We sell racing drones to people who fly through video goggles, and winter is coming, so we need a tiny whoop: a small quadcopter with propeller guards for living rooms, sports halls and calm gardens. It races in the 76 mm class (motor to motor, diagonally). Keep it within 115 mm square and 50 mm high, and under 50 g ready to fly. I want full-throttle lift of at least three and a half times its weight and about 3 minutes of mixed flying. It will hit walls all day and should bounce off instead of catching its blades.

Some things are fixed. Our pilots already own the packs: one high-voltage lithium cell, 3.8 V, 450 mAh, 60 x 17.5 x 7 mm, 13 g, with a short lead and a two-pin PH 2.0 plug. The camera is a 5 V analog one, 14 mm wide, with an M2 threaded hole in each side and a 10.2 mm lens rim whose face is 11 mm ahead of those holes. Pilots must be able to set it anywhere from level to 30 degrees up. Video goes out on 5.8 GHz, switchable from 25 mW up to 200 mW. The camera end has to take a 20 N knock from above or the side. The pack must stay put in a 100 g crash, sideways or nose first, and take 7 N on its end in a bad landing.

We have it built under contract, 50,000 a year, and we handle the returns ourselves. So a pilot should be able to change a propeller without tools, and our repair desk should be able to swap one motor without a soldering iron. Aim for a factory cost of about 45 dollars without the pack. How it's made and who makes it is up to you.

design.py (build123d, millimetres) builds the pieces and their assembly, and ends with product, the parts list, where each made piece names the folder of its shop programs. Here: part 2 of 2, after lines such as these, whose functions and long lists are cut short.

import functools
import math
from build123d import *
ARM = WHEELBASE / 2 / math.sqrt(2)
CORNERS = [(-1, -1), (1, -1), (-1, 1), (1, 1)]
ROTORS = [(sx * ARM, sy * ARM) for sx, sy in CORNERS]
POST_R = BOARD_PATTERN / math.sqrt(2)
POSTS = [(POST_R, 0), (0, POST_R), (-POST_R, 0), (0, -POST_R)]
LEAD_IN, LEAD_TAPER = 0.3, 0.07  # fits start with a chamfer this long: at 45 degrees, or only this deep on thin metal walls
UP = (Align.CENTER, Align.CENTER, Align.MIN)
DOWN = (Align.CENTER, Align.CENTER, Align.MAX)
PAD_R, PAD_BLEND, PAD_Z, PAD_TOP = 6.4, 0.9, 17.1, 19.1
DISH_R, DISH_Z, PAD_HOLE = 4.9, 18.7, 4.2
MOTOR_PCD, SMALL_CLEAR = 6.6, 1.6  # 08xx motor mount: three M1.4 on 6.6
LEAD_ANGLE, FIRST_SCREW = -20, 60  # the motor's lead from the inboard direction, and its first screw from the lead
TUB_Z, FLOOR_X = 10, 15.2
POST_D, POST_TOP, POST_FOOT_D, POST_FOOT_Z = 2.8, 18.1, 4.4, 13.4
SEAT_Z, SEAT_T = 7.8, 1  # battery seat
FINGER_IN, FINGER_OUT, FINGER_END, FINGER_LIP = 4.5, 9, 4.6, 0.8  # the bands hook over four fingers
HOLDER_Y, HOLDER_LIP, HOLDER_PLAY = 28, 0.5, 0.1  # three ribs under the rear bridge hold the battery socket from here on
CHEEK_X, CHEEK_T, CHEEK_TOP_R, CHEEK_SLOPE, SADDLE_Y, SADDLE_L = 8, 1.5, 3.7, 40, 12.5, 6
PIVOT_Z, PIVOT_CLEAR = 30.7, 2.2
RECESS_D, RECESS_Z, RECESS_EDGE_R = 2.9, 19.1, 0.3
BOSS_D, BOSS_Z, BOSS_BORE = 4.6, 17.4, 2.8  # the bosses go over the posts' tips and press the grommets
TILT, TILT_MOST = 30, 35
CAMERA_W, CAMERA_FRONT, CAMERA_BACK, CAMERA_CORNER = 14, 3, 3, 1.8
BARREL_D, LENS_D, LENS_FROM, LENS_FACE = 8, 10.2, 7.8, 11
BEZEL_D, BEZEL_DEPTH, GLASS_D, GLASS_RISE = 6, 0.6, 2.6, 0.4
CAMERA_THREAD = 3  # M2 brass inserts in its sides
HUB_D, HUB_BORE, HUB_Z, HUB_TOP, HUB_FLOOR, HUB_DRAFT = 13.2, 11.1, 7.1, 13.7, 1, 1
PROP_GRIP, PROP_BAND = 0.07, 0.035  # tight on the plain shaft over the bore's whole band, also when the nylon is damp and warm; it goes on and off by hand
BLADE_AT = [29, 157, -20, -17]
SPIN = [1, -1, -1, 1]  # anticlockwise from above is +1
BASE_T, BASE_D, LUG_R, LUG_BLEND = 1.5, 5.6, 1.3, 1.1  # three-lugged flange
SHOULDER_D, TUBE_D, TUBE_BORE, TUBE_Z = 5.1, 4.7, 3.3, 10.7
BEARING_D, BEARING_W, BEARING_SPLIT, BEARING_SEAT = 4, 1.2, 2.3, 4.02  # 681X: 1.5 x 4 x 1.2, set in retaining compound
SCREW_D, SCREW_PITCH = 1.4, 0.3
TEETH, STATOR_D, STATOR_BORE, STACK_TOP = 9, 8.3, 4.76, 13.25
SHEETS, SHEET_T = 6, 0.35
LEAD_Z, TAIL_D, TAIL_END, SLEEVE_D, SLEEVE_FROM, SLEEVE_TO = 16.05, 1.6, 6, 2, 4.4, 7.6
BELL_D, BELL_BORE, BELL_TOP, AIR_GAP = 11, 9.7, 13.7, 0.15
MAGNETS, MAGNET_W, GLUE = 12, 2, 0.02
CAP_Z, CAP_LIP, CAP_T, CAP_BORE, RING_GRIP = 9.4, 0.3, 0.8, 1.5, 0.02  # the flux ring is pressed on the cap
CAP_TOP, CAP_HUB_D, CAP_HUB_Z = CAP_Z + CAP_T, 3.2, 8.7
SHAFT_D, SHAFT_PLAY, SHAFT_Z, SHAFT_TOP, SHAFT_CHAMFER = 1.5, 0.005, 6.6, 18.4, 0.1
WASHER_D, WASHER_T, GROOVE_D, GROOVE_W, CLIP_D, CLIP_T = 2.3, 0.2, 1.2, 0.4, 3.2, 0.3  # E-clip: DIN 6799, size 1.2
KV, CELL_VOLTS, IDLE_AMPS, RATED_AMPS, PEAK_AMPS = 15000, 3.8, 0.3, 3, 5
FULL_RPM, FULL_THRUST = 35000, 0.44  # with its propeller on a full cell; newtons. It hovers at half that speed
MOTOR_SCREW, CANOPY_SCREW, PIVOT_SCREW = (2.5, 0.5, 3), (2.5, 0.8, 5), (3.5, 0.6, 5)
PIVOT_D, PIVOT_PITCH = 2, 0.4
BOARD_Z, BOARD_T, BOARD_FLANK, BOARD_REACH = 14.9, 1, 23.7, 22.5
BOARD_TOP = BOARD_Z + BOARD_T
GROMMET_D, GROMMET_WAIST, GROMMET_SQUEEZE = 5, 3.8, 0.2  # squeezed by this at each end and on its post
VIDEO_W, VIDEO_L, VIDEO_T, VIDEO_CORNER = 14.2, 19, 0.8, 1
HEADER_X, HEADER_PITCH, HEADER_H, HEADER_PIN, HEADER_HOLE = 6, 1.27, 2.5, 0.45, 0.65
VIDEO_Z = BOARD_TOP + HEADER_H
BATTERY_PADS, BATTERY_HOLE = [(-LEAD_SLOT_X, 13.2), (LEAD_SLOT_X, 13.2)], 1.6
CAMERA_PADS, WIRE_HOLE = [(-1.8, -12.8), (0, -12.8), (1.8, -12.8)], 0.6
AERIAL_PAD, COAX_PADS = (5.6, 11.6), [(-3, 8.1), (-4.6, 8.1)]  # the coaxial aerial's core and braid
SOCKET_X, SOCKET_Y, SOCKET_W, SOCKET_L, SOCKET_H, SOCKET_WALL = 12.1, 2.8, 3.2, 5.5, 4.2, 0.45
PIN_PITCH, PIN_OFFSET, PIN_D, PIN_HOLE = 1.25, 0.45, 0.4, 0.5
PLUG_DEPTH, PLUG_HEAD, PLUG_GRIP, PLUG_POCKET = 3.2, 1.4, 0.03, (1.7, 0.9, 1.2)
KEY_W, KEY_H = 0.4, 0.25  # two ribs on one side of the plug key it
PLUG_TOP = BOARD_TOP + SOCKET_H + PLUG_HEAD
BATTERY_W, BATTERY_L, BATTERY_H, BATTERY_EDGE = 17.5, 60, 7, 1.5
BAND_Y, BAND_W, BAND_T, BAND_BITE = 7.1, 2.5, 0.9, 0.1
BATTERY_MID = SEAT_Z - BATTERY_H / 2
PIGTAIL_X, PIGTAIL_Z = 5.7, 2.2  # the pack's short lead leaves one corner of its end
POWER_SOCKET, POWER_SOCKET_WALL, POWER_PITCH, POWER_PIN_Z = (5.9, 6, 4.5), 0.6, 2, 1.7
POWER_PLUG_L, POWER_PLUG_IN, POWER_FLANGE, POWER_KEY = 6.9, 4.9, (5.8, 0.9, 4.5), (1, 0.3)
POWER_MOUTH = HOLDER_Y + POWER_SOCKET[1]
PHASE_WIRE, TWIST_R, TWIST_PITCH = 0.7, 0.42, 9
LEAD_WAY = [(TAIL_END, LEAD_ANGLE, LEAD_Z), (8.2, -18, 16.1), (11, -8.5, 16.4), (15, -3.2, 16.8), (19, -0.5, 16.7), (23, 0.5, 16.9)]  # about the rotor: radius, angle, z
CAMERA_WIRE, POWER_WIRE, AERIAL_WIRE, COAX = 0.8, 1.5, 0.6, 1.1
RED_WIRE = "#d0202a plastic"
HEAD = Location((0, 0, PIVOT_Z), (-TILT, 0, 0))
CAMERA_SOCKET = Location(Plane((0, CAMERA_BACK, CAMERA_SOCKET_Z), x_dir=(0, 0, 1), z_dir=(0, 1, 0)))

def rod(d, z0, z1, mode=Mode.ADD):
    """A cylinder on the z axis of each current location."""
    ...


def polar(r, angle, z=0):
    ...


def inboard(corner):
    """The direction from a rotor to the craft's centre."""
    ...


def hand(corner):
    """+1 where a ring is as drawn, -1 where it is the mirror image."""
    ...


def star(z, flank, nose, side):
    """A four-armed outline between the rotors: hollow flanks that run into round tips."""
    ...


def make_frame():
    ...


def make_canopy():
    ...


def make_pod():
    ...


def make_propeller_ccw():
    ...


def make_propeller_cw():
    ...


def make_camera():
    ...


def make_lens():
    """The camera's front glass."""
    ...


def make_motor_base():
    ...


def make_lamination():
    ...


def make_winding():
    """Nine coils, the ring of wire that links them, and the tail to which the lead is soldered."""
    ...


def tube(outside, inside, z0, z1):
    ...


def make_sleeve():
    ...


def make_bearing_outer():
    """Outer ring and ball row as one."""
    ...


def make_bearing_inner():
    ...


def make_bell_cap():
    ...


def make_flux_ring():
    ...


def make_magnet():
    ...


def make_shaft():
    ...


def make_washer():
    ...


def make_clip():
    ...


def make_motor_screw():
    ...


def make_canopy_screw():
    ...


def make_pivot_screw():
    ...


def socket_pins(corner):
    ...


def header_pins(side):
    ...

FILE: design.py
@functools.cache
def make_flight_board():
    with BuildPart() as board:
        extrude(star(0, BOARD_FLANK, BOARD_REACH, BOARD_REACH), amount=BOARD_T)
        for d, places in ((GROMMET_WAIST, POSTS), (PIN_HOLE, [p for corner in CORNERS for p in socket_pins(corner)]),
                          (HEADER_HOLE, header_pins(1) + header_pins(-1)), (BATTERY_HOLE, BATTERY_PADS), (WIRE_HOLE, [*CAMERA_PADS, AERIAL_PAD])):
            with Locations(*places):
                rod(d, 0, BOARD_T, Mode.SUBTRACT)
    return board.part


@functools.cache
def make_video_board():
    with BuildPart() as board:
        with BuildSketch():
            RectangleRounded(VIDEO_W, VIDEO_L, VIDEO_CORNER)
            with Locations(*header_pins(1), *header_pins(-1)):
                Circle(HEADER_HOLE / 2, mode=Mode.SUBTRACT)
            with Locations(*COAX_PADS):
                Circle(WIRE_HOLE / 2, mode=Mode.SUBTRACT)
        extrude(amount=VIDEO_T)
    return board.part


@functools.cache
def make_header():
    with BuildPart() as header:
        Box(HEADER_PITCH, 3 * HEADER_PITCH, HEADER_H, align=UP)
        with GridLocations(0, HEADER_PITCH, 1, 3):
            rod(HEADER_PIN, -BOARD_T - 0.4, HEADER_H + VIDEO_T + 0.4)
    return header.part


def plug_keys(top):
    """The ribs along one side of a plug, down from that height."""
    with BuildPart() as keys:
        with Locations((SOCKET_WALL - SOCKET_W / 2, 0, top)), GridLocations(0, 2 * PIN_PITCH, 1, 2):
            Box(2 * KEY_H, KEY_W, PLUG_DEPTH, align=DOWN)
    return keys.part


def socket_shell():
    with BuildPart() as shell:
        Box(SOCKET_W, SOCKET_L, SOCKET_H, align=UP)
        with Locations((0, 0, SOCKET_H)):
            Box(SOCKET_W - 2 * SOCKET_WALL, SOCKET_L - 2 * SOCKET_WALL, PLUG_DEPTH, align=DOWN, mode=Mode.SUBTRACT)
        add(plug_keys(SOCKET_H), mode=Mode.SUBTRACT)
    return shell.part


@functools.cache
def make_socket():
    with BuildPart() as socket:
        add(socket_shell())
        with Locations((PIN_OFFSET, 0)), GridLocations(0, PIN_PITCH, 1, 3):
            rod(PIN_D, -BOARD_T - 0.6, 0)
    return socket.part


@functools.cache
def make_plug():
    with BuildPart() as plug:
        Box(SOCKET_W, SOCKET_L - 0.1, PLUG_HEAD, align=DOWN)
        with Locations((0, 0, -PLUG_HEAD)):
            Box(SOCKET_W - 2 * SOCKET_WALL + PLUG_GRIP, SOCKET_L - 2 * SOCKET_WALL, PLUG_DEPTH, align=DOWN)
        chamfer(plug.edges().group_by(Axis.Z)[0], LEAD_IN)
        add(plug_keys(-PLUG_HEAD))
        with GridLocations(0, PIN_PITCH, 1, 3):
            Box(*PLUG_POCKET, align=DOWN, mode=Mode.SUBTRACT)
            with Locations((SOCKET_W / 4, 0)):
                Box(SOCKET_W / 2, PLUG_POCKET[1] / 2, PLUG_POCKET[2] / 2, align=DOWN, mode=Mode.SUBTRACT)
    return plug.part


@functools.cache
def make_grommet():
    with BuildPart() as grommet:
        rod(GROMMET_D, POST_FOOT_Z - GROMMET_SQUEEZE, BOSS_Z + GROMMET_SQUEEZE)
        fillet(grommet.edges().filter_by(GeomType.CIRCLE), 0.4)
        add(tube(2 * GROMMET_D, GROMMET_WAIST, BOARD_Z, BOARD_TOP), mode=Mode.SUBTRACT)
        rod(POST_D - GROMMET_SQUEEZE, TUB_Z, RECESS_Z, Mode.SUBTRACT)
    return grommet.part


@functools.cache
def make_battery():
    with BuildPart() as battery:
        Box(BATTERY_W, BATTERY_L, BATTERY_H)
        fillet(battery.edges().filter_by(Axis.Y), BATTERY_EDGE)
        chamfer(battery.faces().filter_by(Axis.Y).edges(), 0.6)
    return battery.part


def power_nose(grip):
    """The battery plug's body with its key, along y about the socket's mouth."""
    w, h = (POWER_SOCKET[k] - 2 * POWER_SOCKET_WALL for k in (0, 2))
    with BuildPart() as nose:
        with Locations((0, -POWER_PLUG_IN, 0)):
            Box(w + grip, POWER_PLUG_L, h, align=(Align.CENTER, Align.MIN, Align.CENTER))
        chamfer(nose.faces().sort_by(Axis.Y)[0].edges(), LEAD_IN)
        with Locations((0, LEAD_IN - POWER_PLUG_IN, -h / 2)):
            Box(POWER_KEY[0], POWER_PLUG_L - LEAD_IN, POWER_KEY[1], align=(Align.CENTER, Align.MIN, Align.MAX))
    return nose.part


@functools.cache
def make_power_socket():
    with BuildPart() as socket:
        Box(*POWER_SOCKET, align=(Align.CENTER, Align.MAX, Align.CENTER))
        add(power_nose(0), mode=Mode.SUBTRACT)
    return socket.part


@functools.cache
def make_power_plug():
    with BuildPart() as plug:
        add(power_nose(PLUG_GRIP))
        with Locations((0, POWER_PLUG_L - POWER_PLUG_IN, 0)):
            Box(*POWER_FLANGE, align=(Align.CENTER, Align.MAX, Align.CENTER))
    return plug.part


@functools.cache
def make_band():
    """A rubber band as it lies round the battery and two fingers."""
    low, high = SEAT_Z - BATTERY_H + BAND_BITE, SEAT_Z + SEAT_T
    with BuildPart() as band:
        for grow, mode in ((BAND_T, Mode.ADD), (0, Mode.SUBTRACT)):
            with BuildSketch(Plane.XZ) as loop:
                under, over = BATTERY_W / 2 - BAND_BITE + grow, FINGER_OUT + grow
                Polygon((-under, low - grow), (under, low - grow), (over, high + grow), (-over, high + grow), align=None)
                fillet(loop.vertices().group_by(Axis.Y)[0], BATTERY_EDGE + grow)
                fillet(loop.vertices().group_by(Axis.Y)[-1], BAND_BITE + grow)
            extrude(amount=BAND_W / 2, both=True, mode=mode)
    return band.part


def cable(d, finish, stations):
    """A cable through stations of body, point and direction."""
    return {"d": d, "finish": finish, "through": [[body, [round(v, 2) for v in Vector(at)], [round(v, 3) for v in Vector(way).normalized()]] for body, at, way in stations]}


def motor_wire(corner, strand):
    """One phase wire: twisted along the inboard strut, in under the canopy, and over into its plug."""
    sx, sy = corner
    centre = Vector(sx * ARM, sy * ARM)
    way = Edge.make_spline([centre + polar(r, inboard(corner) + angle * hand(corner), z) for r, angle, z in LEAD_WAY])
    turns = round(way.length / TWIST_PITCH)

    def at(t):
        across = (way % t).cross(Vector(0, 0, 1)).normalized()
        twist = math.tau * (turns * t + strand / 3)
        return way @ t + (across * math.cos(twist) + across.cross(way % t) * math.sin(twist)) * TWIST_R

    stations = [(at(t), at(min(t + 0.01, 1)) - at(max(t - 0.01, 0))) for t in (k / (4 * turns) for k in range(4 * turns + 1))]
    y, loop = socket_pins(corner)[strand][1], 3.3 * PHASE_WIRE
    stations += [((sx * (SOCKET_X - 2 * loop), y + sy * 0.2, PLUG_TOP - 0.3), (0, -sy * 0.15, 1)),
                 ((sx * (SOCKET_X - loop), y, PLUG_TOP + loop - 0.2), (sx, 0, 0)),
                 ((sx * SOCKET_X, y, PLUG_TOP - 0.2), (0, 0, -1)), ((sx * SOCKET_X, y, PLUG_TOP - PLUG_POCKET[2]), (0, 0, -1))]
    return cable(PHASE_WIRE, "black rubber", [("frame", *station) for station in stations])


def camera_wire(finish, pin, swing, pad):
    """From the plug in the camera's back, round under it with slack for the tilt, and down into the flight board's front."""
    plug = HEAD * CAMERA_SOCKET * Pos(0, pin * PIN_PITCH, SOCKET_H + PLUG_HEAD)
    x, behind = plug.position.X, plug.z_axis.direction
    return cable(CAMERA_WIRE, finish, [("camera", plug.position - behind * PLUG_POCKET[2], behind), ("camera", plug.position, behind), *(("frame", *station) for station in [
        ((x + 0.3, 11.3, 24.3), (0.1, 0, -1)), ((x + 0.7, 8, 21.1), (0, -1, 0)), ((swing, -6, 22), (0, -1, 0)),
        (((pad[0] + swing) / 2, -11.3, 20.2), ((pad[0] - swing) / 4, -1, -1)), ((*pad, BOARD_TOP), (0, 0, -1))])])


def power_wire(finish, pad):
    """From the board's underside, through its slot, and back between the skirts into the battery socket."""
    over, bend = SEAT_Z + POWER_WIRE / 2 + 0.1, 3.05 * POWER_WIRE
    pin = (math.copysign(POWER_PITCH / 2, pad[0]), HOLDER_Y, SEAT_Z + POWER_PIN_Z)
    return cable(POWER_WIRE, finish, [("frame", *station) for station in [
        ((*pad, BOARD_Z), (0, 0, -1)), ((*pad, over + bend), (0, 0, -1)), ((pad[0], pad[1] + bend, over), (0, 1, 0)), ((pad[0], POST_R + 2, over), (0, 1, 0)), (pin, (0, 1, 0))]])


def pigtail(finish, side):
    """One wire of the pack's own lead: from its end, round in half a turn, into its plug."""
    y = POWER_MOUTH + POWER_PLUG_L - POWER_PLUG_IN
    out, back = Vector(PIGTAIL_X + side * POWER_PITCH / 2, y, PIGTAIL_Z), Vector(side * POWER_PITCH / 2, y, SEAT_Z + POWER_PIN_Z)
    return cable(POWER_WIRE, finish, [("frame", *station) for station in [
        ((out.X, BATTERY_L / 2, out.Z), (0, 1, 0)), (out, (0, 1, 0)), ((out + back) / 2 + (0, (out - back).length / 2, 0), back - out), (back, (0, -1, 0))]])


if __name__ == "__main__":
    stator = [Location(at, inboard(corner) + LEAD_ANGLE * hand(corner)) for corner, at in zip(CORNERS, ROTORS)]
    rotor = [Location(at, angle) for at, angle in zip(ROTORS, BLADE_AT)]
    seats = [Pos(Z=PAD_Z - BEARING_W), Pos(Z=TUBE_Z)]
    socket = [Location((sx * SOCKET_X, sy * SOCKET_Y, BOARD_TOP), 90 - 90 * sx) for sx, sy in CORNERS]
    mouth = Pos(0, POWER_MOUTH, SEAT_Z + POWER_SOCKET[2] / 2)
    assembly = Compound(children=[
        Location() * make_frame(),  # Frame-1
        Location() * make_canopy(),  # Canopy-1
        HEAD * make_pod(),  # Pod-1
        HEAD * make_camera(),  # Camera-1
        HEAD * Location((0, BEZEL_DEPTH - LENS_FACE, 0), (90, 0, 0)) * make_lens(),  # Lens-1
        *[HEAD * Location((side * (CHEEK_X + CHEEK_T), 0, 0), (0, side * 90, 0)) * make_pivot_screw() for side in (1, -1)],  # Pivot screw
        *[Location((*at, RECESS_Z), 20 * k) * make_canopy_screw() for k, at in enumerate(POSTS)],  # Canopy screw
        *[at * make_motor_base() for at in stator],  # Motor base
        *[at * Pos(Z=STACK_TOP - SHEET_T * (k + 1)) * make_lamination() for at in stator for k in range(SHEETS)],  # Lamination
        *[at * make_winding() for at in stator],  # Winding
        *[at * Location((SLEEVE_FROM, 0, LEAD_Z), (0, 90, 0)) * make_sleeve() for at in stator],  # Sleeve
        *[at * seat * make_bearing_outer() for at in stator for seat in seats],  # Bearing outer ring
        *[at * seat * make_bearing_inner() for at in rotor for seat in seats],  # Bearing inner ring
        *[at * make_shaft() for at in rotor],  # Shaft
        *[at * make_bell_cap() for at in rotor],  # Bell cap
        *[at * make_flux_ring() for at in rotor],  # Flux ring
        *[at * Rot(Z=k * 360 / MAGNETS) * make_magnet() for at in rotor for k in range(MAGNETS)],  # Magnet
        *[at * Pos(Z=PAD_Z) * make_washer() for at in rotor],  # Washer
        *[at * Pos(Z=PAD_Z + WASHER_T) * make_clip() for at in rotor],  # Clip
        *[at * Location(polar(MOTOR_PCD / 2, FIRST_SCREW + 120 * k, DISH_Z), 25 * k) * make_motor_screw() for at in stator for k in range(3)],  # Motor screw
        *[at * make_propeller_ccw() for at, spin in zip(rotor, SPIN) if spin > 0],  # Propeller CCW
        *[at * make_propeller_cw() for at, spin in zip(rotor, SPIN) if spin < 0],  # Propeller CW
        Pos(Z=BOARD_Z) * make_flight_board(),  # Flight board-1
        Pos(Z=VIDEO_Z) * make_video_board(),  # Video board-1
        *[Pos(side * HEADER_X, 0, BOARD_TOP) * make_header() for side in (1, -1)],  # Pin header
        *[at * make_socket() for at in socket],  # Motor socket
        *[at * Pos(Z=SOCKET_H + PLUG_HEAD) * make_plug() for at in socket],  # Motor plug
        HEAD * CAMERA_SOCKET * Pos(Z=SOCKET_H + PLUG_HEAD) * make_plug(),  # Camera plug-1
        *[Pos(*at) * make_grommet() for at in POSTS],  # Grommet
        Pos(Z=BATTERY_MID) * make_battery(),  # Battery-1
        mouth * make_power_socket(),  # Battery socket-1
        mouth * make_power_plug(),  # Battery plug-1
        *[Pos(Y=side * BAND_Y) * make_band() for side in (1, -1)],  # Band
    ])

    def copies(name, motor=0, each=1):
        """The copies of a piece that belong to one motor."""
        return [f"{name}-{motor * each + k + 1}" for k in range(each)]

    def thread(male, d, pitch, start, end):
        return {"male": male, "d": d, "pitch": pitch, "from": list(start), "to": list(end)}

    def put(names, way, travel):
        return {"put": names, "from": list(way), "travel": travel}

    MOTORS = range(len(ROTORS))
    NAMES = ["front right rotor", "front left rotor", "rear right rotor", "rear left rotor"]  # as the pilot sees them
    PROPELLERS = ["Propeller CCW-1", "Propeller CW-1", "Propeller CW-2", "Propeller CCW-2"]
    ABOVE, BELOW = (0, 0, 1), (0, 0, -1)
    BEHIND = tuple(polar(1, 90).rotate(Axis.X, -TILT))
    TORQUE_PER_AMP = 60 / (math.tau * KV)
    BEARING = "ball bearing 681X 1.5x4x1.2"
    CAMERA = "FPV nano camera 14 mm, 800 TVL, 2.1 mm lens, 3.3 to 5.5 V 0.5 W"

    def motor_joins(m):
        base, shaft, cap, ring, winding = (copies(name, m)[0] for name in ("Motor base", "Shaft", "Bell cap", "Flux ring", "Winding"))
        sheets = copies("Lamination", m, SHEETS)
        return [*[[sheet, base, "glue"] for sheet in sheets], *[[upper, lower, "glue"] for upper, lower in zip(sheets, sheets[1:])],
                [winding, sheets[0], "tie"], [copies("Sleeve", m)[0], winding, "crimp"],  # the sleeve is shrunk on by heat
                *[[outer, base, "glue"] for outer in copies("Bearing outer ring", m, 2)],
                [shaft, cap, "press"], [ring, cap, "press"], [PROPELLERS[m], shaft, "press"],
                *[[magnet, ring, "glue"] for magnet in copies("Magnet", m, MAGNETS)],
                [copies("Motor socket", m)[0], "Flight board-1", "solder"],
                [copies("Motor plug", m)[0], copies("Motor socket", m)[0], "press"]]  # a friction lock, undone by hand

    def motor_order(m):
        outer, inner = copies("Bearing outer ring", m, 2), copies("Bearing inner ring", m, 2)
        lead, sheets = stator[m].x_axis.direction, copies("Lamination", m, SHEETS)
        # the stack leaves the die locked and bonded; the finished bell is balanced with a dab of epoxy
        return [{"group": f"stack {m + 1}", "steps": [{"put": sheets[-1:]}, *[put([sheet], ABOVE, 2) for sheet in sheets[-2::-1]]]},
                {"group": f"bell {m + 1}", "steps": [{"put": copies("Bell cap", m)}, put(copies("Shaft", m), ABOVE, 6), put(copies("Flux ring", m), ABOVE, 12),
                                                     *[put(copies("Magnet", m, MAGNETS)[pole::2], ABOVE, 10) for pole in (0, 1)]]},
                {"group": f"motor {m + 1}", "steps": [{"put": copies("Motor base", m)}, put([f"@stack {m + 1}"], BELOW, 5),
                                                      {"put": copies("Winding", m), "in_place": "wound"}, put(copies("Sleeve", m), lead, 5),
                                                      put([outer[0], inner[0]], ABOVE, 4), put([outer[1], inner[1]], BELOW, 4), put([f"@bell {m + 1}"], BELOW, 12),
                                                      put(copies("Washer", m), ABOVE, 4), put(copies("Clip", m), -rotor[m].x_axis.direction, 8)]},
                put([f"@motor {m + 1}"], BELOW, 16), put(copies("Motor screw", m, 3), ABOVE, 6)]

    product = {
        "name": "Tiny whoop FPV racing quadcopter, 76 mm",
        "yearly": 50000,
        "pieces": {
            "Frame": {"folder": "frame", "material": "PP", "finish": "white plastic"},
            "Canopy": {"folder": "canopy", "material": "PP", "finish": "white plastic"},
            "Pod": {"folder": "pod", "material": "PP", "finish": "white plastic"},
            "Propeller CCW": {"folder": "propeller_ccw", "material": "PA6", "finish": "#f24626 translucent plastic"},
            "Propeller CW": {"folder": "propeller_cw", "material": "PA6", "finish": "#f24626 translucent plastic"},
            "Motor base": {"folder": "motor_base", "material": "aluminium 7075-T6", "finish": "aluminium",
                           "threads": [thread(False, SCREW_D, SCREW_PITCH, *(polar(MOTOR_PCD / 2, FIRST_SCREW + 120 * k, z) for z in (PAD_Z, PAD_Z - BASE_T))) for k in range(3)]},
            "Lamination": {"folder": "lamination", "material": "electrical steel M270-35A", "finish": "dark grey paint"},
            "Shaft": {"folder": "shaft", "material": "stainless steel 420", "finish": "stainless steel"},
            "Bell cap": {"folder": "bell_cap", "material": "aluminium 7075-T6", "finish": "black anodised aluminium"},
            "Flux ring": {"folder": "flux_ring", "material": "free-cutting steel 11SMnPb30", "finish": "blackened steel"},
            "Flight board": {"folder": "flight_board", "material": "FR4", "finish": "black plastic"},
            "Video board": {"folder": "video_board", "material": "FR4", "finish": "black plastic"},
            "Winding": {"bought": "enamelled copper wire 0.17 mm, 13 turns a tooth in delta, wound as the stator of a brushless motor 0802 15000 KV 5 A", "material": "copper", "finish": "copper", "grams": 0.25},
            "Sleeve": {"bought": "heat-shrink sleeve 2 mm", "material": "rubber", "finish": "black rubber", "grams": 0.01},
            "Magnet": {"bought": "arc magnet N52H 3.5 x 2 x 0.53, nickel plated", "material": "steel", "finish": "nickel", "grams": 0.028},
            "Bearing outer ring": {"bought": BEARING, "material": "steel", "finish": "steel", "grams": 0.06},
            "Bearing inner ring": {"bought": BEARING, "material": "steel", "finish": "steel", "grams": 0.02},
            "Washer": {"bought": "brass shim washer 1.5 x 2.3 x 0.2", "material": "brass", "finish": "brass", "grams": 0.004},
            "Clip": {"bought": "E-clip DIN 6799 1.2", "material": "spring steel", "finish": "blackened steel", "grams": 0.015, "flexible": True},
            "Motor screw": {"bought": "pan head screw M1.4x3, cross recess, with a nylon thread lock patch", "material": "steel", "finish": "blackened steel", "grams": 0.05,
                            "threads": [thread(True, SCREW_D, SCREW_PITCH, (0, 0, 0), (0, 0, -MOTOR_SCREW[2]))]},
            "Canopy screw": {"bought": "thread-forming pan head screw 1.4x5, cross recess", "material": "steel", "finish": "blackened steel", "grams": 0.06,
                             "threads": [thread(True, SCREW_D, -0.45, (0, 0, 0), (0, 0, -CANOPY_SCREW[2]))]},
            "Pivot screw": {"bought": "pan head screw M2x5, cross recess, with a nylon thread lock patch", "material": "steel", "finish": "blackened steel", "grams": 0.15,
                            "threads": [thread(True, PIVOT_D, PIVOT_PITCH, (0, 0, 0), (0, 0, -PIVOT_SCREW[2]))]},
            "Camera": {"bought": CAMERA, "material": "ABS", "finish": "black plastic", "grams": 2.9,
                       "threads": [thread(False, PIVOT_D, PIVOT_PITCH, (side * CAMERA_W / 2, 0, 0), (side * (CAMERA_W / 2 - CAMERA_THREAD), 0, 0)) for side in (1, -1)]},
            "Lens": {"bought": CAMERA, "material": "glass", "finish": "#221f2c plastic", "grams": 0.003},
            "Pin header": {"bought": "pin header 1x3, 1.27 mm", "material": "PA6", "finish": "black plastic", "grams": 0.05},
            "Motor socket": {"bought": "socket 1.25 mm three-pin, upright", "material": "PA6", "finish": "#efeadb plastic", "grams": 0.08},
            "Motor plug": {"bought": "plug 1.25 mm three-pin", "material": "PA6", "finish": "#efeadb plastic", "grams": 0.06},
            "Camera plug": {"bought": "plug 1.25 mm three-pin", "material": "PA6", "finish": "#efeadb plastic", "grams": 0.06},
            "Grommet": {"bought": "silicone damping grommet 5 x 4.4", "material": "silicone", "finish": "black rubber", "grams": 0.05},
            "Battery": {"bought": "LiHV battery pack 1S 3.8 V 450 mAh 80C, with a 20 mm lead", "material": "aluminium", "finish": "#cfd0d2 plastic", "grams": 13},  # a pouch cell in foil
            "Battery plug": {"bought": "battery plug PH2.0 two-pin, on the pack's lead", "material": "PA6", "finish": "white plastic", "grams": 0.1},
            "Battery socket": {"bought": "battery socket PH2.0 two-pin, solid pins", "material": "PA6", "finish": "white plastic", "grams": 0.2},
            "Band": {"bought": "rubber band 2.5 x 0.9, 18 mm laid flat", "material": "rubber", "finish": "white rubber", "grams": 0.12},
        },
        # the press fits of the propeller on its shaft and of the flux ring on its cap
        "tolerances": {**{name: {"features": [{"at": [(SHAFT_D - SHAFT_PLAY - PROP_GRIP) / 2, 0, HUB_Z], "size": [-PROP_BAND, PROP_BAND]}]} for name in ("Propeller CCW", "Propeller CW")},
                       "Flux ring": {"features": [{"at": [BELL_BORE / 2, 0, CAP_TOP], "size": "JS7"}]},
                       "Bell cap": {"features": [{"at": [(BELL_BORE + RING_GRIP) / 2, 0, CAP_TOP - LEAD_IN], "size": "js7"}]}},
        "bodies": {
            "frame": ["Frame-1"],
            "camera": ["Pod-1", "Camera-1", "Lens-1", "Camera plug-1", *copies("Pivot screw", each=2)],
            **{NAMES[m]: [PROPELLERS[m], *copies("Magnet", m, MAGNETS), *copies("Bearing inner ring", m, 2),
                          *(copies(name, m)[0] for name in ("Shaft", "Bell cap", "Flux ring", "Washer", "Clip"))] for m in MOTORS},
        },
        "joins": [*(join for m in MOTORS for join in motor_joins(m)),
                  *[[header, board, "solder"] for header in copies("Pin header", each=2) for board in ("Flight board-1", "Video board-1")],
                  ["Lens-1", "Camera-1", "glue"],  # the glass comes in the camera's barrel
                  ["Battery socket-1", "Frame-1", "press"],
                  ["Battery plug-1", "Battery socket-1", "press"], ["Camera plug-1", "Camera-1", "press"],  # friction locks, undone by hand
                  *[[band, held, "tie"] for band in copies("Band", each=2) for held in ("Battery-1", "Frame-1")]],  # closed bands, stretched by two fifths
        "joints": [*[{"name": NAMES[m], "type": "hinge", "on": "frame", "moves": NAMES[m], "at": [*ROTORS[m], STACK_TOP], "axis": [0, 0, SPIN[m]]} for m in MOTORS],
                   {"name": "camera tilt", "type": "hinge", "on": "frame", "moves": "camera", "at": [0, 0, PIVOT_Z], "axis": [-1, 0, 0],
                    "range": [-TILT, TILT_MOST - TILT], "holds_by": ["Pod-1", "Canopy-1"]}],
        "stops": [{"joint": "camera tilt", "at": end, "between": ["Pod-1", "Canopy-1"]} for end in (-TILT, TILT_MOST - TILT)],
        "drives": [{"joint": NAMES[m], "by": [copies("Winding", m)[0], copies("Flux ring", m)[0]], "rated": round(TORQUE_PER_AMP * (RATED_AMPS - IDLE_AMPS), 4),
                    "peak": round(TORQUE_PER_AMP * (PEAK_AMPS - IDLE_AMPS), 4), "speed": FULL_RPM * 6, "brake": False} for m in MOTORS],
        "balances": True,  # it flies
        # Rails: VBAT 3.0 to 4.35 V (8.7 V on two cells), 21 A at most, from the battery through its pigtail, plug and socket, the red and black lead and a 1 milliohm shunt;
        #   5 V 1 A from the flight board's buck-boost converter; 3.3 V 0.5 A from its linear regulator.
        #   Like all such craft it has no fuse, and the cell no guard circuit: the processor reads voltage and current, warns in the video,
        #   holds the sum to 21 A, cuts back long bursts before the motor plugs overheat, and stops the motors when the current jumps beyond what the throttle asks (a jammed propeller).
        # Each motor: its own 5 A controller on the flight board (8-bit processor, three half-bridges), through a socket, a plug and three twisted wires.
        #   The plug goes up through the outer end of the inboard strut's slot as the motor is fitted. There are no brakes or encoders: the controller reads the idle phase.
        # Camera: 5 V 0.1 A, ground and video on the red, black and yellow wires, which are soldered to the loose flight board and plug into the camera's back.
        # Video board: 5 V, 0.25 A at 25 mW and 0.4 A at 200 mW, video and control through the pin headers.
        # Gyro and receiver: on the flight board, 3.3 V. The receiver's aerial is a 31 mm wire, the video aerial a coaxial whip; both stand free over the tail.
        # Stop: the radio's disarm switch or a lost link stops all motors; pulling the battery plug cuts every rail.
        "cables": [*[motor_wire(corner, strand) for corner in CORNERS for strand in range(3)],
                   camera_wire("black rubber", -1, -3.5, CAMERA_PADS[0]), camera_wire(RED_WIRE, 0, 0.6, CAMERA_PADS[1]), camera_wire("yellow rubber", 1, 5.5, CAMERA_PADS[2]),
                   power_wire(RED_WIRE, BATTERY_PADS[0]), power_wire("black rubber", BATTERY_PADS[1]), pigtail(RED_WIRE, -1), pigtail("black rubber", 1),
                   cable(AERIAL_WIRE, "white plastic", [("frame", (*AERIAL_PAD, BOARD_TOP), ABOVE), ("frame", (4.9, 9.9, 22), (-0.1, -0.2, 1)),
                                                        ("frame", (4.6, 13, 27), (0, 1, 0.2)), ("frame", (2.5, 30, 22), (-0.15, 1, -0.4))]),
                   cable(COAX, "light grey plastic", [("frame", (*COAX_PADS[0], VIDEO_Z + VIDEO_T), ABOVE), ("frame", (-3, 9.6, 24.6), (0, 1, 1.3)), ("frame", (-3, 20, 27), (0, 1, 0))])],
        "order": [{"put": ["Frame-1"]},
                  *(step for m in MOTORS for step in motor_order(m)),
                  {"group": "boards", "steps": [{"put": ["Flight board-1"]}, *[put(copies("Motor socket", pair, 2), ABOVE, 6) for pair in (0, 1)],
                                                put(copies("Pin header", each=2), ABOVE, 6), put(["Video board-1"], ABOVE, 6), put(copies("Grommet", each=4), ABOVE, 6)]},
                  put(["@boards"], ABOVE, 12), put(["Battery socket-1"], BELOW, 8), *[put(copies("Motor plug", pair, 2), ABOVE, 8) for pair in (0, 1)],
                  {"group": "camera", "steps": [{"put": ["Pod-1"]}, put(["Camera-1", "Lens-1"], BEHIND, 25)]},
                  {"group": "canopy", "steps": [{"put": ["Canopy-1"]}, put(["@camera"], ABOVE, 16), put(["Pivot screw-1"], (1, 0, 0), 8), put(["Pivot screw-2"], (-1, 0, 0), 8)]},
                  put(["@canopy"], ABOVE, 12), put(copies("Canopy screw", each=4), ABOVE, 10),
                  {"put": ["Camera plug-1"], "path": [list(Vector(BEHIND) * (PLUG_DEPTH + LEAD_IN)), [0, 20, 0]]}, put(PROPELLERS, BELOW, 14),
                  put(["Battery-1"], BELOW, 8), {"put": copies("Band", each=2), "in_place": "opened"}, put(["Battery plug-1"], (0, 1, 0), 8)],
        "show": [{"move": {"camera tilt": 5 - TILT}, "seconds": 1}, {"move": {"camera tilt": 0}, "seconds": 1},
                 {"move": {name: 360 for name in NAMES}, "seconds": 1.2, "steady": True},
                 {"move": {name: 3600 for name in NAMES}, "seconds": 3, "steady": True}],
        "spec": {"grams": 46, "size": [104.5, 104.5, None], "volts": CELL_VOLTS,
                 # full thrust; a thumb or a knock on the pod; the battery's weight in a crash of 100 g, sideways and nose first; a landing on its end
                 "loads": [*({"on": name, "newtons": FULL_THRUST, "way": list(ABOVE)} for name in PROPELLERS),
                           {"on": "Pod-1", "newtons": 20, "way": list(BELOW)}, {"on": "Pod-1", "newtons": 20, "way": [1, 0, 0]},
                           *({"on": "Battery-1", "newtons": 13, "way": way} for way in ([1, 0, 0], [0, -1, 0])),
                           {"on": "Battery-1", "newtons": 7, "way": list(ABOVE), "at": [0, 1 - BATTERY_L / 2, SEAT_Z - BATTERY_H]}]},
    }
